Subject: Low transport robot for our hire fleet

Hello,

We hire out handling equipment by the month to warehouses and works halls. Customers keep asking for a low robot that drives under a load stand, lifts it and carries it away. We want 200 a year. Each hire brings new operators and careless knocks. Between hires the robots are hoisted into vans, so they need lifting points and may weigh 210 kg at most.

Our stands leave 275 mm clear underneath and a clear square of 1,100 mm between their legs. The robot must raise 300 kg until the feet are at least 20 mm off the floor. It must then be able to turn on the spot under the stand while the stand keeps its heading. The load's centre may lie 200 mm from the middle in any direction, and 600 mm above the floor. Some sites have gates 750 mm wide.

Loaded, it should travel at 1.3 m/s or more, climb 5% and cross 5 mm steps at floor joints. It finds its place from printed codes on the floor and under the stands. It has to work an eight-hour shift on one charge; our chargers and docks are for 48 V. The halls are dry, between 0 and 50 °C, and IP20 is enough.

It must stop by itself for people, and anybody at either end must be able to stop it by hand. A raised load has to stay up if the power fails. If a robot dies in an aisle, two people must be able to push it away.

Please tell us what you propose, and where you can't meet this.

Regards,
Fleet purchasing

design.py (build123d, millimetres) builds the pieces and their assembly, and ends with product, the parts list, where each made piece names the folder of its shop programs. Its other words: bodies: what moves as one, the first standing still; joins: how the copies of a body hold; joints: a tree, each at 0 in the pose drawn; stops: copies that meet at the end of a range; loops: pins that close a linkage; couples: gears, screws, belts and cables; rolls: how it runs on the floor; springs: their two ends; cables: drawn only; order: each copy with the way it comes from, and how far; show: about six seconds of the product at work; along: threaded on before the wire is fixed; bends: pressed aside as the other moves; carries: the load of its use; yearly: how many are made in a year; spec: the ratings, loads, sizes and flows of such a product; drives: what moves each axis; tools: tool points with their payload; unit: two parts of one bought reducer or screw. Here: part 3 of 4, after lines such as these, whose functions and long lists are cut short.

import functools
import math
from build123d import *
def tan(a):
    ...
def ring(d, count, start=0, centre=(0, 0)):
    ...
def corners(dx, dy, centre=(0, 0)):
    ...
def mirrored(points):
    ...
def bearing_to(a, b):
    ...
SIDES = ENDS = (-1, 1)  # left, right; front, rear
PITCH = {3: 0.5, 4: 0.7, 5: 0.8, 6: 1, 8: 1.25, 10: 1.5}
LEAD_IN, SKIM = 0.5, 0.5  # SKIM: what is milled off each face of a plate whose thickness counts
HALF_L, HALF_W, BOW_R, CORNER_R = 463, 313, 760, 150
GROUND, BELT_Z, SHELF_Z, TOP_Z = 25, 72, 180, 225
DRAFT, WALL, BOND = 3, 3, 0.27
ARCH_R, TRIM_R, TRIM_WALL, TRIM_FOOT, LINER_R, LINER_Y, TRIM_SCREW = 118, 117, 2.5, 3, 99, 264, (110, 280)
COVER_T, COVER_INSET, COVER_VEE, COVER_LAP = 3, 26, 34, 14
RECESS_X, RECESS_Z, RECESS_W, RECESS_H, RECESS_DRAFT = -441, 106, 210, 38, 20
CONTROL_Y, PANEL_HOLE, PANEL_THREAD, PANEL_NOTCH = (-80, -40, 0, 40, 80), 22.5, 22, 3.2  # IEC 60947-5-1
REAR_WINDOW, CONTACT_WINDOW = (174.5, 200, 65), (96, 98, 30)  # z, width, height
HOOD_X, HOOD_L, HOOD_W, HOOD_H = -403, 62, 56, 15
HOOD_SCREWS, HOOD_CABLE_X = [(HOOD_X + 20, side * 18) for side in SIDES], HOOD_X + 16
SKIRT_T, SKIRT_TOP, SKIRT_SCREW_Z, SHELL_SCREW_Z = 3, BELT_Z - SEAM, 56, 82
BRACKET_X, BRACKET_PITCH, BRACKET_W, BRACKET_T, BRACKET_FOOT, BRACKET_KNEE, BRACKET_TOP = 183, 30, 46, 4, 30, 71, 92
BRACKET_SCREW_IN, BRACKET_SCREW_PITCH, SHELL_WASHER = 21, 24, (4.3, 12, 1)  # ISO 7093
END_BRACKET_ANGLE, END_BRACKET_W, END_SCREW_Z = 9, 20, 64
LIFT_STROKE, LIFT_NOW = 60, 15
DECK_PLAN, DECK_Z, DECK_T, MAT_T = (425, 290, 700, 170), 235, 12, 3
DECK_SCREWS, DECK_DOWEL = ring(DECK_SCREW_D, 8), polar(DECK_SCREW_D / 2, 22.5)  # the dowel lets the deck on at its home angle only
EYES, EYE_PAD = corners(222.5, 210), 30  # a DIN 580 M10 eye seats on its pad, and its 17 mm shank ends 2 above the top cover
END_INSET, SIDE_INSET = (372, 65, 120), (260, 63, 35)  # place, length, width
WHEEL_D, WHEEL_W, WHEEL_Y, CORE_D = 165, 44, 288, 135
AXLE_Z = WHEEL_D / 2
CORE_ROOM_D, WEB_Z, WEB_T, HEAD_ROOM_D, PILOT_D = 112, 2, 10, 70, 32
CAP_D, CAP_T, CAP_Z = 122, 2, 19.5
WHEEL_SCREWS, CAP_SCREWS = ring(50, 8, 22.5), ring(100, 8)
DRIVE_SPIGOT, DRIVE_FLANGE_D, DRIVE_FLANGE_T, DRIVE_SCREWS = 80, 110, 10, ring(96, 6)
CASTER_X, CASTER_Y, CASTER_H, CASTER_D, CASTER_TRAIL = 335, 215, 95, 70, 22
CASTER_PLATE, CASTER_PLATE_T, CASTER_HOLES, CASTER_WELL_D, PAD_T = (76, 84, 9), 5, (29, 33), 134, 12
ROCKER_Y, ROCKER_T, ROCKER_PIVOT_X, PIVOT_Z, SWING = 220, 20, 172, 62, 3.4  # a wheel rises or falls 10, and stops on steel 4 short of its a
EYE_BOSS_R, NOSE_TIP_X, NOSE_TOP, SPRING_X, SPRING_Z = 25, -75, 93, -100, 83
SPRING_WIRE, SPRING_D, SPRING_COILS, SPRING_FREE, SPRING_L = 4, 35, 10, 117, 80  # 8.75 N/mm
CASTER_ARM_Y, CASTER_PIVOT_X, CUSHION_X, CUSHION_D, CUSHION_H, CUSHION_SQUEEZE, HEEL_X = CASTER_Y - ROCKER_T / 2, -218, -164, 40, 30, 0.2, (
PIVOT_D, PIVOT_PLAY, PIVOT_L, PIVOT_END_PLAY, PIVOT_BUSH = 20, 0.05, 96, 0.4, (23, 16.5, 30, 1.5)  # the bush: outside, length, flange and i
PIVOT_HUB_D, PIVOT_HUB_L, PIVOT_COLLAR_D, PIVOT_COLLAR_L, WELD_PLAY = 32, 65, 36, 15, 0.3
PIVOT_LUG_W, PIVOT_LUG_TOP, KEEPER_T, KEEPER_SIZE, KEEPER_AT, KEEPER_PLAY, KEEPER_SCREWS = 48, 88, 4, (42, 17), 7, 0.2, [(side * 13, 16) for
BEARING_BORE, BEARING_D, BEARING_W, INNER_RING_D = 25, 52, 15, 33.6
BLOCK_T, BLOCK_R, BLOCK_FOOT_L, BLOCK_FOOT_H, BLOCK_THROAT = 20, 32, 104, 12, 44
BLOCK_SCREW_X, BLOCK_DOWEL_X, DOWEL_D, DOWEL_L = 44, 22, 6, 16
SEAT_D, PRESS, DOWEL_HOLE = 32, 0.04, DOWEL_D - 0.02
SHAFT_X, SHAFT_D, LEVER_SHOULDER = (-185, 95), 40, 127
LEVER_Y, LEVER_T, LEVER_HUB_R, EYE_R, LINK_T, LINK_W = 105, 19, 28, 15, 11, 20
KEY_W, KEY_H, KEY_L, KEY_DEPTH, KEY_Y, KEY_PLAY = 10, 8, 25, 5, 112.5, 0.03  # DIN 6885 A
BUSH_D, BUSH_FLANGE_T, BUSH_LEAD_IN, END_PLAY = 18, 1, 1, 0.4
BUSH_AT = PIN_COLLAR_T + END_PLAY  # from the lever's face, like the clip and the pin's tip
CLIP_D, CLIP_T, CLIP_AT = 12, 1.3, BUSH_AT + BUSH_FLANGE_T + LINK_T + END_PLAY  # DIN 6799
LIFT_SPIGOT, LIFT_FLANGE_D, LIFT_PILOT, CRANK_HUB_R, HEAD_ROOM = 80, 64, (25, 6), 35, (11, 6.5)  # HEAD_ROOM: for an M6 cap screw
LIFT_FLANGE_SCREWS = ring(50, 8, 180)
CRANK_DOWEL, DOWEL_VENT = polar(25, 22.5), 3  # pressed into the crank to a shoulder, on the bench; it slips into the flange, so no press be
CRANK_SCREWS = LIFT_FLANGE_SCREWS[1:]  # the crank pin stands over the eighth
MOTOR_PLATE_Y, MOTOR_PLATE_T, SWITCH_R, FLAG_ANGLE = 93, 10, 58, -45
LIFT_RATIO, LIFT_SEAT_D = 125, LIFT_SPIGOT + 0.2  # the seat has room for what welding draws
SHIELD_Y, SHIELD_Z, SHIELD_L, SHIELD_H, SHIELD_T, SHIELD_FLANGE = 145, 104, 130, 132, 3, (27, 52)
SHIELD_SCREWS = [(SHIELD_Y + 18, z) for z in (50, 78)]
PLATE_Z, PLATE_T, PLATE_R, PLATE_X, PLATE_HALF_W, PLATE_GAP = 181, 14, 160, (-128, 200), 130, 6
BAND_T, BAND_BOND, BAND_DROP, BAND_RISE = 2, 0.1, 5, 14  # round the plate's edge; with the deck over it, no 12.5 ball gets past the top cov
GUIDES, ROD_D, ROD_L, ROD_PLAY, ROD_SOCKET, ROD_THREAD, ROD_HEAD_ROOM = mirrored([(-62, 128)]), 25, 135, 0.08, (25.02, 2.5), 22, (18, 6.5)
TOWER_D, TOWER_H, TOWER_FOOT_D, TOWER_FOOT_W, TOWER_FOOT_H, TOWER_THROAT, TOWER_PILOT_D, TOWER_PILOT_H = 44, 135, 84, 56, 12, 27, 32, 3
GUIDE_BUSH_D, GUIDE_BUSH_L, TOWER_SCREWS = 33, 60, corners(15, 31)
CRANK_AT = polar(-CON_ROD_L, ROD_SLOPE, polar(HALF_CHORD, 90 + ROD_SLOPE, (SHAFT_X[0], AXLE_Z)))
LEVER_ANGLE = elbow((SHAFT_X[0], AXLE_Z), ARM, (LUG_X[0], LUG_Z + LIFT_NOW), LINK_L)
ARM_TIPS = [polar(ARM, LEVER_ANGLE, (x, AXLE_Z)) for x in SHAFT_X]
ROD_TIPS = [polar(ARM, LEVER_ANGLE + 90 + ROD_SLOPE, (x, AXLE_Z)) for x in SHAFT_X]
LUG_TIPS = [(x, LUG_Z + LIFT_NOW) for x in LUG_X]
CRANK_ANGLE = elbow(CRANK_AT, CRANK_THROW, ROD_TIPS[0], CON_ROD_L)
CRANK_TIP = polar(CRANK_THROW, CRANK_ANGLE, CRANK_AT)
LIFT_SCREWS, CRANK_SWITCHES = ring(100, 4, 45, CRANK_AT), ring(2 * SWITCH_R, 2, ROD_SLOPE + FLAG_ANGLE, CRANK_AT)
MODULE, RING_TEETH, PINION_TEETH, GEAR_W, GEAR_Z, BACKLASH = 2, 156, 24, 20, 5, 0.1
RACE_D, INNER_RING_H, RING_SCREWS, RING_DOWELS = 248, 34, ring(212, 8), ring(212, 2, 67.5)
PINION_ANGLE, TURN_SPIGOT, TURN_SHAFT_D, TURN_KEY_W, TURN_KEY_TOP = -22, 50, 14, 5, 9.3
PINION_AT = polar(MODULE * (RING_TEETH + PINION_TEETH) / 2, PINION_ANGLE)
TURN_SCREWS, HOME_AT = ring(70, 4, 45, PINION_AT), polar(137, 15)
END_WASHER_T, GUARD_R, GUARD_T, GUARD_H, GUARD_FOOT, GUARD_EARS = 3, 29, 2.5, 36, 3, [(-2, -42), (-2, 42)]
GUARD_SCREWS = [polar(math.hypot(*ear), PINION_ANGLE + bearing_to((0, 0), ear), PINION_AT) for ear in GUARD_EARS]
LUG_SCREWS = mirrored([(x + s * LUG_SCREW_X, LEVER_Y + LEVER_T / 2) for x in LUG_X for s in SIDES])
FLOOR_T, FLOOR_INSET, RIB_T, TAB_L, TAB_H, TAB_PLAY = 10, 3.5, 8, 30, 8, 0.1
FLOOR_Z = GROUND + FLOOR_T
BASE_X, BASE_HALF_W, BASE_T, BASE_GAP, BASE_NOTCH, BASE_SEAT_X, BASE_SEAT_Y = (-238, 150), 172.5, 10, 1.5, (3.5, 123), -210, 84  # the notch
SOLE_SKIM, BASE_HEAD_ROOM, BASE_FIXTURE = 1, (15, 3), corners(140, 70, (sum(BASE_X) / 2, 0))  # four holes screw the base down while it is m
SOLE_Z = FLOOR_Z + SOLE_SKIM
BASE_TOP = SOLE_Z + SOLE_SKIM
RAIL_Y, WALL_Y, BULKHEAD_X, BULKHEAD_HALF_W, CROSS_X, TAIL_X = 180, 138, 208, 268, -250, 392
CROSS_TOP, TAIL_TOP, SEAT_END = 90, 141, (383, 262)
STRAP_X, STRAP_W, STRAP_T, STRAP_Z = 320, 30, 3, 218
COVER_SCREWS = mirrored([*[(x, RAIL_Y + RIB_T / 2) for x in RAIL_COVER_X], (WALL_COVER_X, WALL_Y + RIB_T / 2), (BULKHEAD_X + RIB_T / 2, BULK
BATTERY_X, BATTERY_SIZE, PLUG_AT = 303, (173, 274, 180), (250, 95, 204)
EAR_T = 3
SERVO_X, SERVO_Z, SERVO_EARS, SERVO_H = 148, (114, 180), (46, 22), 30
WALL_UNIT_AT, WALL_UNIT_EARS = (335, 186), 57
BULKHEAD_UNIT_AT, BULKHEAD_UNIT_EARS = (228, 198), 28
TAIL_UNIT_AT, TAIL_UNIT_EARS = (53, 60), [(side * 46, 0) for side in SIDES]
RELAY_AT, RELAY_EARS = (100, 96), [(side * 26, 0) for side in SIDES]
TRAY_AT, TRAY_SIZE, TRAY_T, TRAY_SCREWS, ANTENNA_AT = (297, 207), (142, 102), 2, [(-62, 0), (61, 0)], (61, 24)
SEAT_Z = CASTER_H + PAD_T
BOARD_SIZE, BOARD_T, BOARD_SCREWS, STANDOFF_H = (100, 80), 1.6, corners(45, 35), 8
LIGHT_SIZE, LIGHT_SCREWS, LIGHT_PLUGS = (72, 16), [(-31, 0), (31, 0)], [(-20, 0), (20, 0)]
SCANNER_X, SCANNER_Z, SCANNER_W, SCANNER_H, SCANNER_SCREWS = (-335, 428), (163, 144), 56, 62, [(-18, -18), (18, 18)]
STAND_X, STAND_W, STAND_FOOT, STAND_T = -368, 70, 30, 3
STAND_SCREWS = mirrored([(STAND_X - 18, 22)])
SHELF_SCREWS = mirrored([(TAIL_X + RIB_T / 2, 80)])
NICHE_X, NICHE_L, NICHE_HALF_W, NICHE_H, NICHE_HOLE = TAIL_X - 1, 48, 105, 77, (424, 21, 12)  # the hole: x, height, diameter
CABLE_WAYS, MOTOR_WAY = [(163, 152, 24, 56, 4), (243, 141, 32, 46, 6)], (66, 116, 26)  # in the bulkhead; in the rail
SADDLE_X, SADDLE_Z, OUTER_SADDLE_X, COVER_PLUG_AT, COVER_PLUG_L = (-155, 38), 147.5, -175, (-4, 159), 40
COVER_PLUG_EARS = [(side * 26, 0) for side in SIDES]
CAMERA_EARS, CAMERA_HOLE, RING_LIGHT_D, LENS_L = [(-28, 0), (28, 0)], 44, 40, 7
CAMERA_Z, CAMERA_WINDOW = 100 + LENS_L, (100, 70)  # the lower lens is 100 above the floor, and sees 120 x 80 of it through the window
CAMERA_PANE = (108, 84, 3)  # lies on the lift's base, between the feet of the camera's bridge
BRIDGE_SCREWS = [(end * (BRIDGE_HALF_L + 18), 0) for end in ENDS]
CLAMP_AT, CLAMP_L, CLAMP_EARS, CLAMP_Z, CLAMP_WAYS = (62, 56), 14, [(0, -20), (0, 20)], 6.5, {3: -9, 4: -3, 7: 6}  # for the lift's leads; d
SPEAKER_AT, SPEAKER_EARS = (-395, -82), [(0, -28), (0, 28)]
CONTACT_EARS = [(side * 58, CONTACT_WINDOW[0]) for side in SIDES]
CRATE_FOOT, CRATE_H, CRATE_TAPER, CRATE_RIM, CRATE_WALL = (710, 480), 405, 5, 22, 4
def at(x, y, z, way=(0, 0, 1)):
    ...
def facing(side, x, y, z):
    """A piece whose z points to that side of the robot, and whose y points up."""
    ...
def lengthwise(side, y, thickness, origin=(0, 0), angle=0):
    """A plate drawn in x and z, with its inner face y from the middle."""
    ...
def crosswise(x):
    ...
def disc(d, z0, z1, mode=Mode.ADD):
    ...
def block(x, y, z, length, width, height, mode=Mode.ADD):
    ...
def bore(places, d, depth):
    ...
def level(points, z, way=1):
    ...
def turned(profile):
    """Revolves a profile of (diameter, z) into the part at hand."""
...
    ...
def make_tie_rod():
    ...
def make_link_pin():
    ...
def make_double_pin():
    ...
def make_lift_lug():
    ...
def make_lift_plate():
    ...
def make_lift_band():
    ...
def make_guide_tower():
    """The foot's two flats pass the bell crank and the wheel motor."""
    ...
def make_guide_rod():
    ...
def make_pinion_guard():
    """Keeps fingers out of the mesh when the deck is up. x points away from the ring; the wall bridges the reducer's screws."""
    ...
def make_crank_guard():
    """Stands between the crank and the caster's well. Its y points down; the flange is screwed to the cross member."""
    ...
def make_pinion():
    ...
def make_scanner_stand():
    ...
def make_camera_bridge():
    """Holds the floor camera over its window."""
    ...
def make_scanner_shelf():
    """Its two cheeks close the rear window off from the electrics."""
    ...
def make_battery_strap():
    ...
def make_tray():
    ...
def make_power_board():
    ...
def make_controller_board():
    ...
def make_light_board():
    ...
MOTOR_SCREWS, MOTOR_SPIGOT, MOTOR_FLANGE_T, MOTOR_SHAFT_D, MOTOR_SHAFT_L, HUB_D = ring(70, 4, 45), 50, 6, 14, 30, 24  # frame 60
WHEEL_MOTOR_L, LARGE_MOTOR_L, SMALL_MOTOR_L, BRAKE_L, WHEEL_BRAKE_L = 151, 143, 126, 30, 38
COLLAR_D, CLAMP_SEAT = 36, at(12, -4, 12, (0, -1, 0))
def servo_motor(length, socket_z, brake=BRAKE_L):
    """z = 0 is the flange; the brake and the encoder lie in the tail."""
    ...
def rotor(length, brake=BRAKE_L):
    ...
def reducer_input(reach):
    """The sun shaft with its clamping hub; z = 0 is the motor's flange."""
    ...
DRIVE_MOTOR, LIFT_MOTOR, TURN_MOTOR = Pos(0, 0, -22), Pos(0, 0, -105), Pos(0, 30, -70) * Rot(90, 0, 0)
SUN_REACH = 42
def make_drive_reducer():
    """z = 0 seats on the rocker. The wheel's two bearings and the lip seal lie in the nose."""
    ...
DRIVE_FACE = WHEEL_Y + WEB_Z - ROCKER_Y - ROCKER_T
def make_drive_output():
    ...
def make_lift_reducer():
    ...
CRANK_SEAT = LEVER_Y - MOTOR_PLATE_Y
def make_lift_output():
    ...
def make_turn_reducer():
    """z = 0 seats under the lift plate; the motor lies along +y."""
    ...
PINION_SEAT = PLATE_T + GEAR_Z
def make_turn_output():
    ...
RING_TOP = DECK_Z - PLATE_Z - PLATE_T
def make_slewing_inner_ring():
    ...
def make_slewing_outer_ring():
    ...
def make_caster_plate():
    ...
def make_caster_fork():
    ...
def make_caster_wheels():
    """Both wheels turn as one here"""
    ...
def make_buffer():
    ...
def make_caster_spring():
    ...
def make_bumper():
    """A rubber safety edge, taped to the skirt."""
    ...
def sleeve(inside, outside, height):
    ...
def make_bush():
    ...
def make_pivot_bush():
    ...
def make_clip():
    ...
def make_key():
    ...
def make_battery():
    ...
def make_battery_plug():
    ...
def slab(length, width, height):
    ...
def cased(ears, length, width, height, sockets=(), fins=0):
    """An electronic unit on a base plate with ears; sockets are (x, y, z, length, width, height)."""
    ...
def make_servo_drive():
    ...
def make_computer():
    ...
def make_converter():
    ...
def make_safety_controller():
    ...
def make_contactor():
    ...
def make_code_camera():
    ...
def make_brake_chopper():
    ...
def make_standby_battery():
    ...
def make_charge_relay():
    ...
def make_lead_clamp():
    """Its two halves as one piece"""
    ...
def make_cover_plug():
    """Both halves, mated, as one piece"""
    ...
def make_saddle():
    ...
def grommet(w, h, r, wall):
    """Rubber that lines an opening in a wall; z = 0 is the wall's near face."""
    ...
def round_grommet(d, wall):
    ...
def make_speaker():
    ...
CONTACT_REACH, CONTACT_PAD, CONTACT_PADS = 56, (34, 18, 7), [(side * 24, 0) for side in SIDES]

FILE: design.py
def make_contact_block():
    with BuildPart() as p:
        add(cased([(y, 0) for y, _ in CONTACT_EARS], CONTACT_WINDOW[1] - 4, CONTACT_WINDOW[2] - 3, CONTACT_REACH - 3))
        for x, y in CONTACT_PADS:
            block(x, y, CONTACT_REACH - CONTACT_PAD[2], *CONTACT_PAD, Mode.SUBTRACT)
    return p.part


def make_scanner():
    with BuildPart() as p:
        with BuildSketch():
            RectangleRounded(SCANNER_W, SCANNER_W, 9)
        extrude(amount=28)
        turned([(0, 28), (52, 28), (52, 30), (46, 30), (52, 52), (55, 52), (55, SCANNER_H - 3), (49, SCANNER_H), (0, SCANNER_H)])
        bore(level(SCANNER_SCREWS, 0, -1), 4, 9)
    return p.part


def make_antenna():
    with BuildPart() as p:
        turned([(0, -10), (6, -10), (6, 0), (16, 0), (16, 22), (11, 26), (8, 100), (5, 103), (0, 103)])
    return p.part


def make_proximity_switch():
    """z = 0 is the face of the plate that its lock nut bears on; the tip points to -z."""
    with BuildPart() as p:
        disc(8, -11, 22)
        with BuildSketch():
            RegularPolygon(6, 6, major_radius=False)
        extrude(amount=3)
    return p.part


def make_home_switch():
    with BuildPart() as p:
        add(make_proximity_switch())
        disc(8, 1.5 - PINION_SEAT, 0)
    return p.part


def control(head, depth, keyed=True):
    """A panel unit for a hole of 22.5, with a lug for its notch; z = 0 is the panel's face."""
    with BuildPart() as p:
        turned([(0, -depth), (20, -depth), (20, -16), (PANEL_THREAD, -16), (PANEL_THREAD, 0), *head])
        if keyed:
            block(0, PANEL_THREAD / 2, -2.5, PANEL_NOTCH - 0.4, 1.9, 2.5)
    return p.part


def make_stop_button():
    return control([(30, 0), (30, 3), (22, 3), (22, 7), (32, 8), (32, 12), (27, 16), (15, 18.5), (0, 19)], 36, False)


def make_push_button():
    return control([(26, 0), (26, 1), (23, 2.5), (18, 2.5), (18, 1.5), (0, 1.5)], 30)


def make_key_switch():
    with BuildPart() as p:
        add(control([(27, 0), (27, 4), (18, 4), (18, 7), (0, 7)], 30))
        block(0, 0, 1, 2, 9, 6, Mode.SUBTRACT)
    return p.part


def make_service_port():
    with BuildPart() as p:
        add(control([(28, 0), (28, 3), (0, 3)], 30))
        block(0, 0, -10, 12, 11, 13, Mode.SUBTRACT)  # RJ45
    return p.part


def make_charge_socket():
    with BuildPart() as p:
        add(control([(28, 0), (28, 3), (22, 3), (22, 7), (0, 7)], 22))
        bore(level([(-4, 0), (4, 0)], 7), 4, 12)
        bore(level([(0, -6)], 7), 2, 12)  # pilot
    return p.part


def make_crate():
    """The load: a slotted crate with a card holder on its side."""
    slots = [side * (12.5 + 64 * group + 19.5 * k) for side in SIDES for group in range(5) for k in range(3 - (group == 4))]
    ribs = [0, *[side * min(64 * group, 303) for side in SIDES for group in range(1, 6)]]
    rows = [54 + 64 * k for k in range(5)]
    length, width = (size + 2 * CRATE_H * tan(CRATE_TAPER) for size in CRATE_FOOT)
    with BuildPart() as p:
        with BuildSketch():
            RectangleRounded(*CRATE_FOOT, 45)
        extrude(amount=CRATE_H, taper=-CRATE_TAPER)
        with BuildSketch(Plane.XY.offset(CRATE_H)):
            RectangleRounded(length + 2 * CRATE_RIM, width + 2 * CRATE_RIM, 80 + CRATE_RIM)
        extrude(amount=-CRATE_RIM)
        for x in ribs:
            with BuildSketch(Plane.YZ.offset(x - 2)):
                Polygon((-CRATE_FOOT[1] / 2 - 7, 1), (CRATE_FOOT[1] / 2 + 7, 1), (width / 2 + 10, CRATE_H - 5), (-width / 2 - 10, CRATE_H - 5), align=None)
            extrude(amount=4)
        with BuildSketch(Plane.XY.offset(CRATE_H)):
            RectangleRounded(length - 2 * CRATE_WALL, width - 2 * CRATE_WALL, 77)
        extrude(amount=CRATE_WALL - CRATE_H, taper=CRATE_TAPER, mode=Mode.SUBTRACT)
        for side in SIDES:
            with Locations(*[(x, side * width / 2, z) for x in slots for z in rows]):
                Box(11, 100, 46, mode=Mode.SUBTRACT)
            with Locations(*[(side * length / 2, y, z) for y in slots if abs(y) < 130 for z in rows]):
                Box(100, 11, 46, mode=Mode.SUBTRACT)
        block(-32, 8 - width / 2, 215, 54, 14, 86)
    return p.part


# ======================================================================== Standard fasteners
def screw(head, d, length, key, top):
    with BuildPart() as p:
        turned([(0, -length), (0.78 * d, -length), (d, 0.11 * d - length), *head, (0, top)])
        with BuildSketch(Plane.XY.offset(top)):
            RegularPolygon(key / 2, 6, major_radius=False)
        extrude(amount=-0.5 * d, mode=Mode.SUBTRACT)
    return p.part


@functools.cache
def cap_screw(d, length):
    head, key = {3: (5.5, 2.5), 4: (7, 3), 5: (8.5, 4), 6: (10, 5), 8: (13, 6), 10: (16, 8)}[d]
    return screw([(d, 0), (head, 0), (head, 0.9 * d), (0.9 * head, d)], d, length, key, d)


@functools.cache
def button_screw(d, length):
    head, top = {4: 7.6, 5: 9.5, 8: 14}[d], 0.55 * d
    return screw([(d, 0), (head, 0), (head, 0.15 * top), (0.9 * head, 0.4 * top), (0.7 * head, 0.78 * top), (0.8 * d, top)], d, length, 0.62 * d, top)


@functools.cache
def sunk_screw(d, length):
    return screw([(d, -0.62 * d), (2.24 * d, 0)], d, length, 0.62 * d, 0)


def make_tapping_screw():
    with BuildPart() as p:
        turned([(0, -9.5), (0.6, -9.5), (2.9, -7.2), (2.9, 0), (5.5, 0), (5.5, 1.4), (3.6, 2.4), (0, 2.4)])
        for length, width in ((3, 0.7), (0.7, 3)):
            block(0, 0, 1, length, width, 2, Mode.SUBTRACT)
    return p.part


def make_dowel():
    with BuildPart() as p:
        disc(DOWEL_D, 0, DOWEL_L)
        chamfer(p.edges().filter_by(GeomType.CIRCLE), LEAD_IN)
    return p.part


# ======================================================================== Where the copies stand
ROUND = [Rot(0, 0, 180), Rot(0, 0, 0)]  # front, rear
PLATE_TOP, DECK_TOP, BOARD_Z = PLATE_Z + PLATE_T + LIFT_NOW, DECK_Z + DECK_T + LIFT_NOW, SEAT_Z + STANDOFF_H
DRIVES = [facing(side, 0, side * (ROCKER_Y + ROCKER_T), AXLE_Z) for side in SIDES]
WHEELS = [facing(side, 0, side * WHEEL_Y, AXLE_Z) for side in SIDES]
SHAFTS = [Pos(x, 0, AXLE_Z) * Rot(90, 0, 0) * Rot(0, 0, LEVER_ANGLE) for x in SHAFT_X]
CRANK = lengthwise(1, LEVER_Y, LEVER_T, CRANK_AT, CRANK_ANGLE + 180)
LIFT_DRIVE = facing(1, CRANK_AT[0], MOTOR_PLATE_Y, CRANK_AT[1])
TURN_DRIVE = Pos(*PINION_AT, PLATE_Z + LIFT_NOW)
MOTORS = [*[place * DRIVE_MOTOR for place in DRIVES], LIFT_DRIVE * LIFT_MOTOR, TURN_DRIVE * TURN_MOTOR]  # left wheel, right wheel, lift, deck turn
LINK_Y = LEVER_Y + LEVER_T + BUSH_AT + BUSH_FLANGE_T
TIE_Y = LEVER_Y - BUSH_AT - BUSH_FLANGE_T - LINK_T
QUARTERS = [(k, side) for k in (0, 1) for side in SIDES]  # front left, front right, rear left, rear right
# The eyes of the linkage: point, side, and 1 on the lever's outer face or -1 on its inner one
LINK_EYES = [(tips[k], side, 1) for tips in (ARM_TIPS, LUG_TIPS) for k, side in QUARTERS]
TIE_EYES = [(ROD_TIPS[k], side, -1) for k, side in QUARTERS]
ROD_EYES = [(CRANK_TIP, 1, 1), (ROD_TIPS[0], 1, 1)]
EYE_PLACES = [facing(side * way, x, side * (LEVER_Y + LEVER_T / 2), z) for (x, z), side, way in LINK_EYES + TIE_EYES + ROD_EYES]
PINS = [EYE_PLACES[k] for k in (*range(9), 10, 11, 12)]
CLIPS = [e * Pos(0, 0, LEVER_T / 2 + CLIP_AT + 0.02) * Rot(0, 0, -90) for e in EYE_PLACES]
SERVOS = [Pos(SERVO_X, side * (RAIL_Y + RIB_T), z) * Rot(-90 * side, 0, 0) for side in SIDES for z in SERVO_Z]
WALL_UNITS = [facing(side, WALL_UNIT_AT[0], side * (WALL_Y + RIB_T), WALL_UNIT_AT[1]) for side in SIDES]
BULKHEAD_UNITS = [crosswise(BULKHEAD_X + RIB_T) * Pos(side * BULKHEAD_UNIT_AT[0], BULKHEAD_UNIT_AT[1], 0) for side in SIDES]
TRAYS = [Pos(TRAY_AT[0], side * TRAY_AT[1], SEAT_Z) for side in SIDES]
TAIL_UNITS = [crosswise(TAIL_X + RIB_T) * Pos(side * TAIL_UNIT_AT[0], TAIL_UNIT_AT[1]) for side in SIDES]
PIVOT_HUBS = [facing(side, x, side * PIVOT_HUB_Y, PIVOT_Z) for x, side in PIVOTS[:2]] + [facing(-side, x, side * (PIVOT_HUB_Y + PIVOT_HUB_L), PIVOT_Z) for x, side in PIVOTS[2:]]
PIVOT_BUSHES = [hub * end for hub in PIVOT_HUBS for end in (Pos(0, 0, -PIVOT_BUSH[3]), at(0, 0, PIVOT_HUB_L + PIVOT_BUSH[3], (0, 0, -1)))]
KEEPERS = [facing(side, x, side * (PIVOT_LUG_Y + PAD_T), PIVOT_Z) for x, side in PIVOTS]
DOWELS = [*level(BLOCK_DOWELS, SOLE_Z), *level(RING_DOWELS, PLATE_TOP), at(*DECK_DOWEL, PLATE_TOP + RING_TOP), *level(BASE_DOWELS, SOLE_Z), CRANK * Pos(*CRANK_DOWEL, LEVER_T)]  # their middles
SHELL_FIXINGS = [b * s * Pos(0, 0, WALL) for b in SIDE_BRACKETS for s in SHELL_SEATS]

RELAY = crosswise(TAIL_X + RIB_T) * Pos(*RELAY_AT)
CAMERAS = [Pos(0, 0, CAMERA_Z) * Rot(0, 0, 180), Pos(0, 0, PLATE_Z + LIFT_NOW) * Rot(180, 0, 0)]
LEAD_CLAMPS = [Pos(*CLAMP_AT, BASE_TOP), Pos(*CLAMP_AT, PLATE_Z + LIFT_NOW) * Rot(0, 180, 0)]
SCANNERS = [Pos(x, 0, z) for x, z in zip(SCANNER_X, SCANNER_Z)]
CONTACTS = crosswise(TAIL_X + RIB_T) * Pos(0, CONTACT_WINDOW[0], 0)
LIGHTS = [light_place(end, side) for end in ENDS for side in SIDES]
STOPS = [stop_place(end, WALL + BOND - 0.3) for end in ENDS]  # the formed wall runs thicker than drawn
CONTROLS = [crosswise(RECESS_X) * Pos(y, RECESS_Z) * Rot(0, 180, 0) for y in CONTROL_Y]
PANEL_NUTS = [c * Pos(0, 0, -WALL) * Rot(180, 0, 0) for c in CONTROLS] + [s * Pos(0, 0, -WALL - 1) * Rot(180, 0, 0) for s in STOPS]
SWITCHES = [facing(-1, x, MOTOR_PLATE_Y, z) for x, z in CRANK_SWITCHES]
SADDLES = [facing(-side, x, side * RAIL_Y, SADDLE_Z) for side in SIDES for x in SADDLE_X] + [facing(-1, OUTER_SADDLE_X, -RAIL_Y - RIB_T, SADDLE_Z)]
COVER_PLUGS = [facing(-side, COVER_PLUG_AT[0], side * RAIL_Y, COVER_PLUG_AT[1]) for side in SIDES]
WAYS = [[crosswise(BULKHEAD_X) * Pos(side * y, z) for side in SIDES] for y, z, *_ in CABLE_WAYS]
ANTENNAS = [Pos(SEAT_ANTENNA[0], side * SEAT_ANTENNA[1], SEAT_Z + TRAY_T) for side in SIDES]


def on(places, points, z, way=1):
    return [place * spot for place in places for spot in level(points, z, way)]


SCREWS = {  # name: standard, diameter, length, places
    "Block screw": ("ISO4762", 8, 20, level(BLOCK_SCREWS, SOLE_Z + BLOCK_FOOT_H)),
    "Base screw": ("ISO7380", 8, 16, level(BASE_SCREWS, BASE_TOP - BASE_T + BASE_HEAD_ROOM[1], -1)),
    "Crank screw": ("ISO4762", 6, 25, on([CRANK], CRANK_SCREWS, HEAD_ROOM[1], -1)),
    "Keeper screw": ("ISO4762", 5, 12, on(KEEPERS, KEEPER_SCREWS, KEEPER_T)),
    "Post screw": ("ISO10642", 8, 25, level(SPRING_POSTS, GROUND, -1)),
    "Spring screw": ("ISO4762", 8, 30, level(SPRING_POSTS, SPRING_Z + SPRING_L + KEEPER_T)),
    "Caster screw": ("ISO4762", 8, 16, on([Pos(x, y) for x, y in CASTERS], corners(*CASTER_HOLES), CASTER_H - CASTER_PLATE_T, -1)),
    "Drive screw": ("ISO4762", 6, 20, on(DRIVES, DRIVE_SCREWS, DRIVE_FLANGE_T)),
    "Motor screw": ("ISO4762", 5, 16, on(MOTORS, MOTOR_SCREWS, -MOTOR_FLANGE_T, -1)),
    "Hub clamp screw": ("ISO4762", 4, 12, [place * CLAMP_SEAT for place in MOTORS]),
    "Crank guard screw": ("ISO7380", 4, 10, [at(CROSS_X - SHIELD_T, y, z, (-1, 0, 0)) for y, z in SHIELD_SCREWS]),
    "Harness screw": ("ISO7380", 4, 10, on(SADDLES, [(0, 0)], EAR_T) + on(COVER_PLUGS, COVER_PLUG_EARS, EAR_T)),
    "Lead clamp screw": ("ISO7380", 4, 10, on(LEAD_CLAMPS, CLAMP_EARS, EAR_T)),
    "Guard screw": ("ISO7380", 4, 10, level(GUARD_SCREWS, PLATE_TOP + GUARD_FOOT)),
    "Wheel screw": ("ISO4762", 6, 20, on(WHEELS, WHEEL_SCREWS, WEB_Z + WEB_T)),
    "Hub cap screw": ("ISO7380", 4, 8, on(WHEELS, CAP_SCREWS, CAP_Z + CAP_T)),
    "Lift drive screw": ("ISO10642", 6, 20, on([LIFT_DRIVE], ring(100, 4, 45), MOTOR_PLATE_T)),
    "Tower screw": ("ISO4762", 6, 20, level(TOWER_FEET, SOLE_Z + TOWER_FOOT_H)),
    "Lug screw": ("ISO4762", 6, 20, level(LUG_SCREWS, PLATE_TOP - HEAD_ROOM[1])),
    "Guide rod screw": ("ISO4762", 10, 25, level(GUIDES, PLATE_TOP - ROD_HEAD_ROOM[1])),
    "Turn drive screw": ("ISO7380", 5, 25, level(TURN_SCREWS, PLATE_TOP)),
    "Pinion screw": ("ISO4762", 5, 16, level([PINION_AT], PLATE_TOP + GEAR_Z + GEAR_W + END_WASHER_T)),
    "Ring screw": ("ISO4762", 8, 40, level(RING_SCREWS, PLATE_TOP + INNER_RING_H - 9)),
    "Deck screw": ("ISO10642", 8, 25, level(DECK_SCREWS, DECK_TOP)),
    "Servo drive screw": ("ISO7380", 4, 10, on(SERVOS, corners(*SERVO_EARS), EAR_T)),
    "Unit screw": ("ISO7380", 4, 10, on(WALL_UNITS, corners(WALL_UNIT_EARS, 0)[::2], EAR_T) + on(BULKHEAD_UNITS, corners(BULKHEAD_UNIT_EARS, 0)[::2], EAR_T)
                   + on([CONTACTS], [(y, 0) for y, _ in CONTACT_EARS], EAR_T) + on([RELAY], RELAY_EARS, EAR_T) + on(TAIL_UNITS, TAIL_UNIT_EARS, EAR_T) + level(SPEAKER_SCREWS, FLOOR_Z + EAR_T)),
    "Camera screw": ("ISO7380", 4, 10, on(CAMERAS, CAMERA_EARS, EAR_T)),
    "Scanner screw": ("ISO7380", 4, 10, on(SCANNERS, SCANNER_SCREWS, -STAND_T, -1)),
    "Shelf screw": ("ISO7380", 4, 10, level(SHELF_SCREWS, SCANNER_Z[1])),
    "Strap screw": ("ISO7380", 4, 10, level(mirrored([(STRAP_X, WALL_Y + RIB_T / 2)]), STRAP_Z + STRAP_T)),
    "Stand screw": ("ISO4762", 5, 12, level(STAND_SCREWS, FLOOR_Z + STAND_T) + level(BRIDGE_SCREWS, BASE_TOP + STAND_T)),
    "Tray screw": ("ISO4762", 5, 12, on(TRAYS, TRAY_SCREWS, TRAY_T)),
    "Board screw": ("ISO4762", 3, 6, on(TRAYS, BOARD_SCREWS, STANDOFF_H + BOARD_T)),
    "Bracket screw": ("ISO4762", 5, 12, level(BRACKET_FEET, FLOOR_Z + BRACKET_T)),
    "Trim screw": ("ISO4762", 5, 12, level(TRIM_SCREWS, FLOOR_Z + TRIM_FOOT + 0.04)),
    "Skirt screw": ("ISO7380", 4, 8, [b * s * Pos(0, 0, SKIRT_T) for b in SIDE_BRACKETS for s in SKIRT_SEATS] + [b * at(BOW_R - END_BRACKET_R, 0, END_SCREW_Z, (1, 0, 0)) for b in END_BRACKETS]),
    "Shell screw": ("ISO7380", 4, 10, on(SHELL_FIXINGS, [(0, 0)], SHELL_WASHER[2])),
    "Cover screw": ("ISO7380", 4, 10, level(COVER_SCREWS, TOP_Z + COVER_T)),
}
NEAR_PLASTIC = ("Guard screw", "Harness screw", "Lead clamp screw", "Unit screw", "Scanner screw", "Trim screw", "Skirt screw", "Shell screw", "Cover screw")  # liquid lock would crack it
LIGHT_FIXINGS, HOOD_FIXINGS = on(LIGHTS, LIGHT_SCREWS, 0, -1), level(HOOD_SCREWS, SHELF_Z - WALL, -1)


def screws(name):
    standard, d, length, places = SCREWS[name]
    shape = {"ISO4762": cap_screw, "ISO7380": button_screw, "ISO10642": sunk_screw}[standard](d, length)
    return copies(shape, places)


def copies(shape, places):
    return [place * shape for place in places]


if __name__ == "__main__":
    caster_places = [Pos(x, y) for x, y in CASTERS]
    assembly = Compound(children=[
        Pos(0, 0, GROUND) * make_floor_plate(),  # Floor plate-1
        *copies(make_side_rail(), [lengthwise(side, RAIL_Y, RIB_T) for side in SIDES]),  # Side rail
        crosswise(BULKHEAD_X) * make_bulkhead(),  # Bulkhead-1
        crosswise(CROSS_X) * make_cross_member(),  # Cross member-1
        *copies(make_battery_wall(), [lengthwise(side, WALL_Y, RIB_T) for side in SIDES]),  # Battery wall
        crosswise(TAIL_X) * make_tail_plate(),  # Tail plate-1
        *copies(make_caster_seat(), [Pos(0, 0, SEAT_Z) * Rot(180, 0, 0), Pos(0, 0, CASTER_H)]),  # Caster seat
        lengthwise(1, MOTOR_PLATE_Y, MOTOR_PLATE_T) * make_motor_plate(),  # Motor plate-1
        *copies(make_base_ledge(), LEDGES),  # Base ledge
        *copies(make_pivot_lug(), [lengthwise(side, PIVOT_LUG_Y, PAD_T, (x, 0)) for x, side in PIVOTS]),  # Pivot lug
        Pos(0, 0, BASE_TOP - BASE_T) * make_lift_base(),  # Lift base-1
        *copies(make_dowel(), on(DOWELS, [(0, 0)], -DOWEL_L / 2)),  # Dowel
        *copies(make_bearing_block(), BLOCKS),  # Bearing block
        *copies(sleeve(INNER_RING_D + 0.6, BEARING_D, BEARING_W), BLOCKS),  # Bearing outer ring
        *copies(sleeve(BEARING_BORE, INNER_RING_D, BEARING_W), BLOCKS),  # Bearing inner ring
        *copies(make_rocker_arm(), [lengthwise(side, ROCKER_Y, ROCKER_T) for side in SIDES]),  # Rocker arm
        *copies(make_spring_seat(), level(SPRING_POSTS, SPRING_Z - PAD_T)),  # Spring seat
        *copies(make_spring_post(), level(SPRING_POSTS, FLOOR_Z)),  # Spring post
        *copies(make_rocker_spring(), level(SPRING_POSTS, SPRING_Z)),  # Rocker spring
        *copies(make_spring_cap(), level(SPRING_POSTS, SPRING_Z + SPRING_L)),  # Spring cap
        *copies(make_caster_arm(), [lengthwise(side, CASTER_ARM_Y, ROCKER_T) for side in SIDES]),  # Caster arm
        *copies(make_caster_pad(), level(CASTERS[:2], CASTER_H)),  # Caster pad
        *copies(make_caster_spring(), level(CUSHIONS, FLOOR_Z)),  # Caster spring
        *copies(make_pivot_hub(), PIVOT_HUBS),  # Pivot hub
        *copies(make_pivot_bush(), PIVOT_BUSHES),  # Pivot bush
        *copies(make_pivot_pin(), [facing(side, x, side * PIVOT_PIN_Y, PIVOT_Z) for x, side in PIVOTS]),  # Pivot pin
        *copies(make_pin_keeper(), KEEPERS),  # Pin keeper
        *copies(make_buffer(), level(BUFFERS, FLOOR_Z)),  # Rocker buffer
        *copies(servo_motor(WHEEL_MOTOR_L, -14, WHEEL_BRAKE_L), MOTORS[:2]),  # Wheel motor
        *copies(rotor(WHEEL_MOTOR_L, WHEEL_BRAKE_L), MOTORS[:2]),  # Wheel rotor
        *copies(make_drive_reducer(), DRIVES),  # Drive reducer
        *copies(reducer_input(SUN_REACH), MOTORS[:2]),  # Drive input
        *copies(make_drive_output(), DRIVES),  # Drive output
        *copies(make_wheel_core(), WHEELS),  # Wheel core
        *copies(make_tyre(), WHEELS),  # Tyre
        *copies(make_hub_cap(), on(WHEELS, [(0, 0)], CAP_Z)),  # Hub cap
        *copies(make_caster_plate(), caster_places),  # Caster plate
        *copies(make_caster_fork(), caster_places),  # Caster fork
        *copies(make_caster_wheels(), [facing(1, x + CASTER_TRAIL, y, CASTER_D / 2) for x, y in CASTERS]),  # Caster wheel
        MOTORS[2] * servo_motor(LARGE_MOTOR_L, -14),  # Large motor-1
        MOTORS[2] * rotor(LARGE_MOTOR_L),  # Large rotor-1
        LIFT_DRIVE * make_lift_reducer(),  # Lift reducer-1
        MOTORS[2] * reducer_input(SUN_REACH),  # Lift input-1
        LIFT_DRIVE * Rot(0, 0, -CRANK_ANGLE) * make_lift_output(),  # Lift output-1
        CRANK * make_crank(),  # Crank-1
        Pos(CROSS_X, SHIELD_Y, SHIELD_Z) * Rot(-90, 0, 0) * make_crank_guard(),  # Crank guard-1
        *copies(make_lever_shaft(), SHAFTS),  # Lever shaft
        *copies(make_key(), [SHAFTS[k] * Location(Plane.YZ.offset(SEAT_D / 2 - KEY_DEPTH)) * Pos(0, -side * KEY_Y) for k, side in QUARTERS]),  # Lever key
        *copies(make_bell_crank(), [lengthwise(side, LEVER_Y, LEVER_T, (SHAFT_X[k], AXLE_Z), LEVER_ANGLE) for k, side in QUARTERS]),  # Bell crank
        lengthwise(1, LINK_Y, LINK_T, CRANK_TIP, bearing_to(CRANK_TIP, ROD_TIPS[0])) * make_connecting_rod(),  # Connecting rod-1
        *copies(make_tie_rod(), [lengthwise(side, TIE_Y, LINK_T, ROD_TIPS[0]) for side in SIDES]),  # Tie rod
        *copies(make_lift_link(), [lengthwise(side, LINK_Y, LINK_T, ARM_TIPS[k], bearing_to(ARM_TIPS[k], LUG_TIPS[k])) for k, side in QUARTERS]),  # Lift link
        *copies(make_link_pin(), PINS),  # Link pin
        EYE_PLACES[-1] * make_double_pin(),  # Double pin-1
        *copies(make_bush(), on(EYE_PLACES, [(0, 0)], LEVER_T / 2 + BUSH_AT)),  # Bush
        *copies(make_clip(), CLIPS),  # Pin clip
        *copies(make_guide_tower(), level(GUIDES, SOLE_Z)),  # Guide tower
        *copies(sleeve(ROD_D + ROD_PLAY, GUIDE_BUSH_D, GUIDE_BUSH_L), level(GUIDES, SOLE_Z + TOWER_H - GUIDE_BUSH_L)),  # Guide bush
        *copies(make_guide_rod(), level(GUIDES, PLATE_Z + LIFT_NOW + ROD_SOCKET[1] - ROD_L)),  # Guide rod
        *copies(make_lift_lug(), [lengthwise(side, LEVER_Y, LEVER_T, LUG_TIPS[k]) for k, side in QUARTERS]),  # Lift lug
        Pos(0, 0, PLATE_Z + LIFT_NOW) * make_lift_plate(),  # Lift plate-1
        Pos(0, 0, PLATE_Z + LIFT_NOW - BAND_DROP) * make_lift_band(),  # Lift band-1
        MOTORS[3] * servo_motor(SMALL_MOTOR_L, 26 - SMALL_MOTOR_L),  # Small motor-1
        MOTORS[3] * rotor(SMALL_MOTOR_L),  # Small rotor-1
        TURN_DRIVE * make_turn_reducer(),  # Turn reducer-1
        MOTORS[3] * reducer_input(SUN_REACH),  # Turn input-1
        Pos(*PINION_AT, PLATE_TOP) * Rot(0, 0, PINION_ANGLE) * make_pinion_guard(),  # Pinion guard-1
        TURN_DRIVE * Rot(0, 0, PINION_ANGLE) * make_turn_output(),  # Turn output-1
        TURN_DRIVE * Rot(0, 0, PINION_ANGLE) * Pos(0, 0, PINION_SEAT) * make_pinion(),  # Pinion-1
        TURN_DRIVE * Pos(0, 0, PINION_SEAT + GEAR_W) * sleeve(5.3, 20, END_WASHER_T),  # Pinion washer-1
        Pos(0, 0, PLATE_TOP) * make_slewing_inner_ring(),  # Slewing inner ring-1
        Pos(0, 0, PLATE_TOP) * make_slewing_outer_ring(),  # Slewing gear ring-1
        Pos(0, 0, DECK_TOP - DECK_T) * make_deck(),  # Deck-1
        Pos(0, 0, DECK_TOP) * make_deck_mat(),  # Deck mat-1
        *copies(make_eye_pad(), level(EYES, DECK_TOP)),  # Eye pad
        *copies(make_end_inset(), level([(end * END_INSET[0], 0) for end in ENDS], DECK_TOP)),  # End inset
        *copies(make_side_inset(), level(mirrored([(0, SIDE_INSET[0])]), DECK_TOP)),  # Side inset
        Pos(BATTERY_X, 0, FLOOR_Z) * make_battery(),  # Battery-1
        Pos(*PLUG_AT) * make_battery_plug(),  # Battery plug-1
        Pos(STRAP_X, 0, STRAP_Z) * make_battery_strap(),  # Battery strap-1
        Pos(STRAP_X, 0, FLOOR_Z + BATTERY_SIZE[2]) * slab(25, 240, STRAP_Z - FLOOR_Z - BATTERY_SIZE[2]),  # Battery pad-1
        *copies(make_servo_drive(), SERVOS),  # Servo drive
        WALL_UNITS[0] * make_computer(),  # Navigation computer-1
        WALL_UNITS[1] * make_converter(),  # Converter-1
        BULKHEAD_UNITS[0] * make_safety_controller(),  # Safety controller-1
        BULKHEAD_UNITS[1] * make_contactor(),  # Contactor-1
        TAIL_UNITS[0] * make_standby_battery(),  # Standby battery-1
        TAIL_UNITS[1] * make_brake_chopper(),  # Brake chopper-1
        RELAY * make_charge_relay(),  # Charge relay-1
        *copies(make_tray(), TRAYS),  # Board tray
        *copies(sleeve(3, 4.2, STANDOFF_H), on(TRAYS, BOARD_SCREWS, 0)),  # Standoff
        TRAYS[0] * Pos(0, 0, STANDOFF_H) * make_controller_board(),  # Controller board-1
        TRAYS[1] * Pos(0, 0, STANDOFF_H) * make_power_board(),  # Power board-1
        *copies(make_antenna(), ANTENNAS),  # Antenna
        Pos(0, 0, BASE_TOP) * slab(*CAMERA_PANE),  # Camera pane-1
        make_camera_bridge(),  # Camera bridge-1
        *copies(make_code_camera(), CAMERAS),  # Code camera
        Pos(*SPEAKER_AT, FLOOR_Z) * make_speaker(),  # Speaker-1
        *copies(make_proximity_switch(), SWITCHES),  # Lift limit switch
        at(*HOME_AT, PLATE_Z + LIFT_NOW, (0, 0, -1)) * make_home_switch(),  # Home switch-1
        CONTACTS * make_contact_block(),  # Charging block-1
        *copies(slab(*CONTACT_PAD), on([CONTACTS], CONTACT_PADS, CONTACT_REACH - CONTACT_PAD[2])),  # Charging contact
        make_scanner_stand(),  # Scanner stand-1
        Pos(0, 0, TAIL_TOP) * make_scanner_shelf(),  # Scanner shelf-1
        *copies(make_scanner(), SCANNERS),  # Laser scanner
        *copies(make_side_bracket(), SIDE_BRACKETS),  # Side bracket
        *copies(make_end_bracket(), END_BRACKETS),  # End bracket
        *copies(make_fascia_stay(), STAYS),  # Fascia stay
        *copies(make_saddle(), SADDLES),  # Cable saddle
        *copies(make_lead_clamp(), LEAD_CLAMPS),  # Lead clamp
        *copies(make_cover_plug(), COVER_PLUGS),  # Cover plug
        *copies(grommet(*CABLE_WAYS[0][2:], RIB_T), WAYS[0]),  # Harness grommet
        *copies(grommet(*CABLE_WAYS[1][2:], RIB_T), WAYS[1]),  # Drive lead grommet
        facing(1, MOTOR_WAY[0], RAIL_Y, MOTOR_WAY[1]) * round_grommet(MOTOR_WAY[2], RIB_T),  # Motor lead grommet-1
        facing(1, NICHE_HOLE[0], -NICHE_HALF_W, TAIL_TOP + NICHE_HOLE[1]) * round_grommet(NICHE_HOLE[2], STAND_T),  # Scanner lead grommet-1
        *copies(make_arch_trim(), [facing(side, 0, 0, AXLE_Z) for side in SIDES]),  # Arch trim
        *copies(make_skirt(), ROUND),  # Skirt
        *copies(make_bumper(), ROUND),  # Bumper
        make_front_shell(),  # Front shell-1
        make_rear_shell(),  # Rear shell-1
        make_front_fascia(),  # Front fascia-1
        make_rear_fascia(),  # Rear fascia-1
        make_left_front_lens(),  # Left front lens-1
        make_right_front_lens(),  # Right front lens-1
        make_left_rear_lens(),  # Left rear lens-1
        make_right_rear_lens(),  # Right rear lens-1
        *copies(make_light_board(), LIGHTS),  # Light board
        *copies(make_stop_button(), STOPS),  # Emergency stop button
        *copies(make_push_button(), CONTROLS[:2]),  # Push button
        CONTROLS[2] * make_key_switch(),  # Key switch-1
        CONTROLS[3] * make_service_port(),  # Service port-1
        CONTROLS[4] * make_charge_socket(),  # Charge socket-1
        *copies(sleeve(PANEL_THREAD, 28, 5), PANEL_NUTS),  # Panel nut
        make_camera_hood(),  # Camera hood-1
        Pos(HOOD_X - HOOD_L / 2 + 10.8, 0, SHELF_Z) * slab(18, 42, 11.2),  # Obstacle camera-1
        Pos(0, 0, TOP_Z) * make_top_cover(),  # Top cover-1
        *copies(make_tapping_screw(), LIGHT_FIXINGS + HOOD_FIXINGS),  # Tapping screw
        *screws("Block screw"),  # Block screw, thread lock
        *copies(sleeve(*SHELL_WASHER), SHELL_FIXINGS),  # Shell washer

        *screws("Base screw"),  # Base screw, thread lock
        *screws("Crank screw"),  # Crank screw, thread lock
        *screws("Keeper screw"),  # Keeper screw, thread lock
        *screws("Post screw"),  # Post screw, thread lock
        *screws("Spring screw"),  # Spring screw, thread lock
        *screws("Caster screw"),  # Caster screw, thread lock
        *screws("Drive screw"),  # Drive screw, thread lock
        *screws("Motor screw"),  # Motor screw, thread lock
        *screws("Hub clamp screw"),  # Hub clamp screw, thread lock
        *screws("Crank guard screw"),  # Crank guard screw, thread lock
        *screws("Harness screw"),  # Harness screw, locking patch
        *screws("Lead clamp screw"),  # Lead clamp screw, locking patch
        *screws("Guard screw"),  # Guard screw, locking patch
        *screws("Wheel screw"),  # Wheel screw, thread lock
        *screws("Hub cap screw"),  # Hub cap screw, thread lock
        *screws("Lift drive screw"),  # Lift drive screw, thread lock
        *screws("Tower screw"),  # Tower screw, thread lock
        *screws("Lug screw"),  # Lug screw, thread lock
        *screws("Guide rod screw"),  # Guide rod screw, thread lock
        *screws("Turn drive screw"),  # Turn drive screw, thread lock
        *screws("Pinion screw"),  # Pinion screw, thread lock
        *screws("Ring screw"),  # Ring screw, thread lock
        *screws("Deck screw"),  # Deck screw, thread lock
        *screws("Servo drive screw"),  # Servo drive screw, thread lock
        *screws("Unit screw"),  # Unit screw, locking patch
        *screws("Camera screw"),  # Camera screw, thread lock
        *screws("Scanner screw"),  # Scanner screw, locking patch
        *screws("Shelf screw"),  # Shelf screw, thread lock
        *screws("Strap screw"),  # Strap screw, thread lock
        *screws("Stand screw"),  # Stand screw, thread lock
        *screws("Tray screw"),  # Tray screw, thread lock
        *screws("Board screw"),  # Board screw, thread lock
        *screws("Bracket screw"),  # Bracket screw, thread lock
        *screws("Trim screw"),  # Trim screw, locking patch
        *screws("Skirt screw"),  # Skirt screw, locking patch
        *screws("Shell screw"),  # Shell screw, locking patch
        *screws("Cover screw"),  # Cover screw, locking patch
        Pos(0, 0, DECK_TOP + MAT_T) * make_crate(),  # Crate-1
    ])


# ======================================================================== The product
def titled(name):
    """A robot shakes, so each machine screw is locked."""
    return name if name not in SCREWS else f"{name}, {'locking patch' if name in NEAR_PLASTIC else 'thread lock'}"


def named(name, *numbers):
    """Copies by their numbers; a range counts from 0."""
    return [f"{titled(name)}-{k}" for n in numbers for k in ([i + 1 for i in n] if isinstance(n, range) else [n])]


def made(name, material, finish, **more):
    return {name: {"folder": name.lower().replace(" ", "_"), "material": material, "finish": finish, **more}}


def bought(name, what, grams, finish, material="steel", **more):
    return {name: {"bought": what, "grams": grams, "finish": finish, "material": material, **more}}


def female(d, points, z0, z1):
    return [{"male": False, "d": d, "pitch": PITCH[d], "from": [x, y, z0], "to": [x, y, z1]} for x, y in points]


def placed(place, d, points, z0, z1):
    return [{"male": False, "d": d, "pitch": PITCH[d], "from": list((place * Pos(x, y, z0)).position), "to": list((place * Pos(x, y, z1)).position)} for x, y in points]


def motor_threads(place):
    return placed(place, 5, MOTOR_SCREWS, 0, 12)


def male(d, pitch, z0, z1):
    return [{"male": True, "d": d, "pitch": pitch, "from": [0, 0, z0], "to": [0, 0, z1]}]


S235, S355, FRAME_PAINT, ZINC = "mild steel S235", "structural steel S355", "dark grey paint", "zinc steel"
WHEEL_MOTOR = "brushless servo motor 48 V 400 W, 1.27 N m at 3000 rpm, peak 3.8 N m, frame 60, with absolute encoder and spring brake 2 N m for emergency stops of 400 J"
LARGE_MOTOR = "brushless servo motor 48 V 400 W, 1.27 N m at 3000 rpm, peak 3.8 N m, frame 60, with absolute encoder and spring brake 1.3 N m"
SMALL_MOTOR = "brushless servo motor 48 V 200 W, 0.64 N m at 3000 rpm, peak 1.9 N m, frame 60, with absolute encoder and spring brake 1.3 N m"
DRIVE_UNIT = "planetary wheel reducer 16:1, with two sealed wheel bearings for 400 kg and a lip seal"
LIFT_UNIT = f"three-stage planetary reducer {LIFT_RATIO}:1, frame 90, 150 N m, with output flange in taper roller bearings for 6 kN and 300 N m of tilt"
TURN_UNIT = "right-angle planetary reducer 25:1, frame 60, with keyed shaft"
RING_UNIT = "four-point ball slewing bearing 184 x 316 x 40, sealed, with hardened outside teeth m2 z156"
CASTER_UNIT = "twin-wheel swivel castor 70 mm, 250 kg, height 95"
CONTACT_UNIT = "charging contact block 60 V 30 A with two plated copper pads"
SCREW_FINISH = {**dict.fromkeys(("Hub cap screw", "Cover screw", "Deck screw"), "blackened steel"), **dict.fromkeys(("Shell screw", "Skirt screw"), ZINC)}
PANEL_THREADS = male(PANEL_THREAD, 1, 0, -16)

pieces = {}
for entry in (
    *[made(n, S235, FRAME_PAINT) for n in ("Floor plate", "Side rail", "Bulkhead", "Cross member", "Battery wall", "Tail plate", "Caster seat", "Motor plate", "Base ledge", "Pivot lug", "Lift base")],
    *[made(n, S355, FRAME_PAINT) for n in ("Rocker arm", "Spring seat", "Caster arm", "Caster pad", "Pivot hub")],
    made("Spring post", "steel C45", ZINC),
    made("Rocker spring", "spring steel", "blackened steel"),
    *[made(n, S355, ZINC) for n in ("Crank", "Bell crank", "Connecting rod", "Tie rod", "Lift link", "Lift lug")],
    made("Lift plate", S355, "black paint"),
    made("Lift band", "aluminium 5052-H32", "black paint"),
    *[made(n, "steel C45", "steel") for n in ("Pivot pin", "Lever shaft")],
    *[made(n, "case-hardening steel 16MnCr5", "steel") for n in ("Link pin", "Double pin", "Pinion")],
    made("Guide rod", "hardened shaft steel", "steel"),
    *[made(n, "aluminium 6061-T6", "aluminium") for n in ("Bearing block", "Guide tower")],
    made("Wheel core", "steel C45", "blackened steel"),
    made("Tyre", "rubber", "#b9703c rubber"),  # cast polyurethane, 93 Shore A
    made("Hub cap", "aluminium 5052-H32", "black paint"),
    made("Deck", "aluminium 6061-T6", "black paint"),
    made("Deck mat", "rubber", "#36383c rubber"),
    *[made(n, "ABS", "black plastic") for n in ("End inset", "Side inset", "Top cover", "Front fascia", "Rear fascia")],
    *[made(n, "ABS", "white plastic") for n in ("Front shell", "Rear shell")],
    made("Arch trim", "ABS", "black plastic"),
    made("Pinion guard", "PA12", "black plastic"),
    made("Camera hood", "PA12", "white plastic"),
    *[made(f"{hand} {end} lens", "resin", "#d9dde0 plastic") for hand in ("Left", "Right") for end in ("front", "rear")],
    made("Skirt", "stainless steel 304", "stainless steel"),
    *[made(n, S235, ZINC) for n in ("Side bracket", "End bracket", "Fascia stay", "Battery strap", "Crank guard", "Spring cap", "Pin keeper")],
    *[made(n, S235, "black paint") for n in ("Scanner stand", "Scanner shelf", "Camera bridge")],
    made("Board tray", "aluminium 5052-H32", "aluminium"),
    *[made(n, "FR4", "green") for n in ("Power board", "Controller board", "Light board")],
    bought("Wheel motor", WHEEL_MOTOR, 1550, "black paint"),
    bought("Wheel rotor", WHEEL_MOTOR, 420, "steel"),
    bought("Large motor", LARGE_MOTOR, 1400, "black paint"),
    bought("Large rotor", LARGE_MOTOR, 400, "steel"),
    bought("Small motor", SMALL_MOTOR, 1150, "black paint"),
    bought("Small rotor", SMALL_MOTOR, 300, "steel"),
    bought("Drive reducer", DRIVE_UNIT, 2000, "dark grey paint", threads=motor_threads(DRIVE_MOTOR)),
    bought("Drive output", DRIVE_UNIT, 700, "steel", threads=female(6, WHEEL_SCREWS, DRIVE_FACE, DRIVE_FACE - 13)),
    bought("Lift reducer", LIFT_UNIT, 3000, "aluminium", threads=female(6, ring(100, 4, 45), 0, -14) + motor_threads(LIFT_MOTOR)),
    bought("Lift output", LIFT_UNIT, 1300, "steel", threads=female(6, LIFT_FLANGE_SCREWS, CRANK_SEAT, CRANK_SEAT - 15)),
    bought("Turn reducer", TURN_UNIT, 1400, "aluminium", threads=female(5, ring(70, 4, 45), 0, -12) + motor_threads(TURN_MOTOR)),
    bought("Turn output", TURN_UNIT, 420, "steel", threads=female(5, [(0, 0)], PINION_SEAT + GEAR_W - 1, PINION_SEAT + GEAR_W - 15)),
    *[bought(f"{name} input", unit, 120, "steel", threads=placed(CLAMP_SEAT, 4, [(0, 0)], -4.5, -16)) for name, unit in (("Drive", DRIVE_UNIT), ("Lift", LIFT_UNIT), ("Turn", TURN_UNIT))],
    bought("Slewing inner ring", RING_UNIT, 5600, "steel"),
    bought("Slewing gear ring", RING_UNIT, 6900, "steel", threads=female(8, DECK_SCREWS, RING_TOP, RING_TOP - 18)),
    bought("Caster plate", CASTER_UNIT, 390, ZINC),
    bought("Caster fork", CASTER_UNIT, 350, ZINC),
    bought("Caster wheel", CASTER_UNIT, 420, "grey plastic", "polyurethane"),
    bought("Rocker buffer", "rubber buffer 20 x 15 with M6 stud", 12, "black rubber", "rubber", threads=male(6, 1, 0, -9)),
    bought("Caster spring", "polyurethane spring 40 x 30, 90 Shore A, 1200 N/mm, with steel end plates and M8 stud", 80, "#b8442c rubber", "rubber", threads=male(8, 1.25, 0, -9)),
    bought("Pivot bush", "flanged composite plain bush 20 x 23 x 16.5, steel-backed PTFE", 15, "bronze", "bronze"),
    bought("Shell washer", "large washer ISO 7093 M4, captive on its screw", 1, "stainless steel"),
    bought("Bush", "flanged composite plain bush 16 x 18 x 12, steel-backed PTFE", 6, "bronze", "bronze"),
    bought("Lever key", "parallel key DIN 6885 A 10 x 8 x 25", 14, "steel"),
    bought("Guide bush", "self-lubricating bronze plain bush 25 x 33 x 60 with graphite plugs, 25 MPa", 165, "bronze", "bronze"),
    bought("Eye pad", "square washer DIN 436 M10, 30 x 30 x 3", 19, ZINC),
    bought("Pinion washer", "shaft end washer 5.3 x 20 x 3", 7, ZINC),
    bought("Battery", "LiFePO4 battery 48 V 36 Ah in a steel case with a bar handle, with BMS protection and CAN, shunt, thermistor, 60 A main fuse, main contactor with enable input, and switched charge port with 20 A fuse", 17000, "#27364a paint"),
    bought("Battery plug", "keyed battery connector 75 A, two poles, two charge poles and four signal pins", 60, "blue plastic", "PC"),
    bought("Standby battery", "NiMH standby battery 24 V 0.3 Ah with its charger and 2 A fuse", 190, "black plastic", "ABS"),
    bought("Brake chopper", "brake chopper with resistor, 3.3 ohm above 60 V, 1 kJ a stop, with thermal cut-out", 210, "aluminium", "aluminium"),
    bought("Charge relay", "DC relay 80 V 40 A, normally open, coil 24 V 2 W", 80, "black plastic", "PBT"),
    bought("Battery pad", "self-adhesive foam tape 25 x 4.5", 4, "black rubber", "foam"),  # drawn squeezed by a third
    bought("Servo drive", "servo drive 48 V 15 A, 45 A peak, CANopen, with halt input, safe torque off, encoder output, and brake output with its own supply and a release input", 330, "black paint", "aluminium"),
    bought("Navigation computer", "fanless navigation computer 24 V 25 W with Wi-Fi, CAN and inertial sensor", 600, "black paint", "aluminium"),
    bought("Converter", "DC/DC converter 48 V to 24 V 150 W", 300, "aluminium", "aluminium"),
    bought("Safety controller", "two-channel safety controller 24 V 3 W with two-axis speed monitor and delayed relay outputs", 160, "yellow plastic", "PC"),
    bought("Contactor", "DC contactor 80 V 100 A, coil 24 V with suppressor", 190, "black plastic", "PBT"),
    bought("Antenna", "Wi-Fi antenna 2.4 and 5 GHz, stud mount", 25, "black plastic", "ABS", threads=male(6, 1, 0, -10)),
    bought("Code camera", "code-reading camera 24 V 3 W with ring light, field 120 x 80 at 100 mm", 120, "black paint", "aluminium"),
    bought("Obstacle camera", "time-of-flight obstacle camera module 5 V 2 W, USB", 14, "black plastic", "PC"),
    bought("Camera pane", "clear polycarbonate pane 108 x 84 x 3, hard-coated", 33, "#d9dde0 plastic", "PC"),
    bought("Speaker", "speaker 8 ohm 3 W", 45, "black plastic", "ABS"),
    bought("Lift limit switch", "inductive proximity switch M8 24 V PNP", 15, "stainless steel", threads=male(8, 1, 0, -11)),
    bought("Home switch", "inductive proximity switch M8 24 V PNP, long", 18, "stainless steel", threads=male(8, 1, 0, 1.5 - PINION_SEAT)),
    bought("Charging block", CONTACT_UNIT, 190, "black plastic", "PA6"),
    bought("Charging contact", CONTACT_UNIT, 38, "copper", "copper"),
    bought("Laser scanner", "laser scanner 270 degrees 24 V 4 W, Ethernet, with field outputs", 220, "black plastic", "PC", threads=female(4, SCANNER_SCREWS, 0, 9)),
    bought("Bumper", "safety edge 12 x 21 with contact strip and 8k2 end resistor, self-adhesive", 200, "black rubber", "rubber"),
    bought("Emergency stop button", "emergency stop button 22 mm, pull to release, two NC contacts 24 V 3 A", 40, "#c0282a plastic", "PA6", threads=PANEL_THREADS),
    bought("Push button", "push button 22 mm 24 V", 30, "stainless steel", threads=PANEL_THREADS),
    bought("Key switch", "key switch 22 mm, brake release - off - automatic - manual, three poles 60 V 2 A", 45, "stainless steel", threads=PANEL_THREADS),
    bought("Service port", "RJ45 panel socket 22 mm", 20, "black plastic", "PA6", threads=PANEL_THREADS),
    bought("Charge socket", "touch-proof panel socket 22 mm, two poles 60 V 25 A and a pilot contact", 25, "black plastic", "PA6", threads=PANEL_THREADS),
    bought("Panel nut", "panel nut M22 x 1", 2, "black plastic", "PA6", threads=[{"male": False, "d": PANEL_THREAD, "pitch": 1, "from": [0, 0, 0], "to": [0, 0, 5]}]),
    bought("Cover plug", "keyed and latched hybrid connector pair, two poles 60 V 30 A and 24 signal poles", 45, "black plastic", "PBT"),
    bought("Lead clamp", "strain-relief clamp for leads of 3, 4 and 7 mm", 6, "black plastic", "PA6"),
    bought("Cable saddle", "cable saddle 47 x 29 for M4", 3, "white plastic", "PA6"),
    *[bought(name, what, grams, "black rubber", "rubber") for name, what, grams in (("Harness grommet", "edge grommet 24 x 56 for 8 mm plate", 4), ("Drive lead grommet", "edge grommet 32 x 46 for 8 mm plate", 4),
                                                                                    ("Motor lead grommet", "grommet 26 for 8 mm plate", 2), ("Scanner lead grommet", "grommet 12 for 3 mm sheet", 1))],
    bought("Crate", "slotted crate 825 x 595 x 405", 4500, "#dcd8d4 plastic", "HDPE", prop=True),
    {"Bearing outer ring": {"bought": "BEARING 6205"}, "Bearing inner ring": {"bought": "BEARING 6205"}, "Dowel": {"bought": f"ISO2338 {DOWEL_D}x{DOWEL_L}"},
     "Pin clip": {"bought": "DIN6799 12"}, "Standoff": {"bought": "STANDOFF M3x8"}, "Tapping screw": {"bought": "TAPPING 2.9x9.5"}},
    {titled(name): {"bought": f"{standard} M{d}x{length}", **({"finish": SCREW_FINISH[name]} if name in SCREW_FINISH else {})} for name, (standard, d, length, _) in SCREWS.items()},
):
    pieces.update(entry)

HANDS = ("left", "right")
CORNERS = [f"{end} {hand}" for end in ("front", "rear") for hand in HANDS]
TIE_PINS = ["Link pin-9", "Double pin-1", "Link pin-10", "Link pin-11"]
EYE_PINS = named("Link pin", range(8)) + TIE_PINS + ["Link pin-12", "Double pin-1"]
EYE_LEVERS = named("Bell crank", range(4)) + named("Lift lug", range(4)) + named("Bell crank", range(4)) + ["Crank-1", "Bell crank-2"]
EYE_LINKS = 2 * named("Lift link", range(4)) + 2 * named("Tie rod", range(2)) + 2 * ["Connecting rod-1"]


def all_of(name):
    return named(name, range(len(SCREWS[name][3])))


def share(name, k, count):
    """The k-th lot of so many copies."""
    return named(name, range(k * count, (k + 1) * count))


def pins_in(*levers):
    return list(dict.fromkeys(copy for k, lever in enumerate(EYE_LEVERS) if lever in levers for copy in (EYE_PINS[k], f"Pin clip-{k + 1}")))


def bushes_in(rod):
    return [f"Bush-{k + 1}" for k, copy in enumerate(EYE_LINKS) if copy == rod]
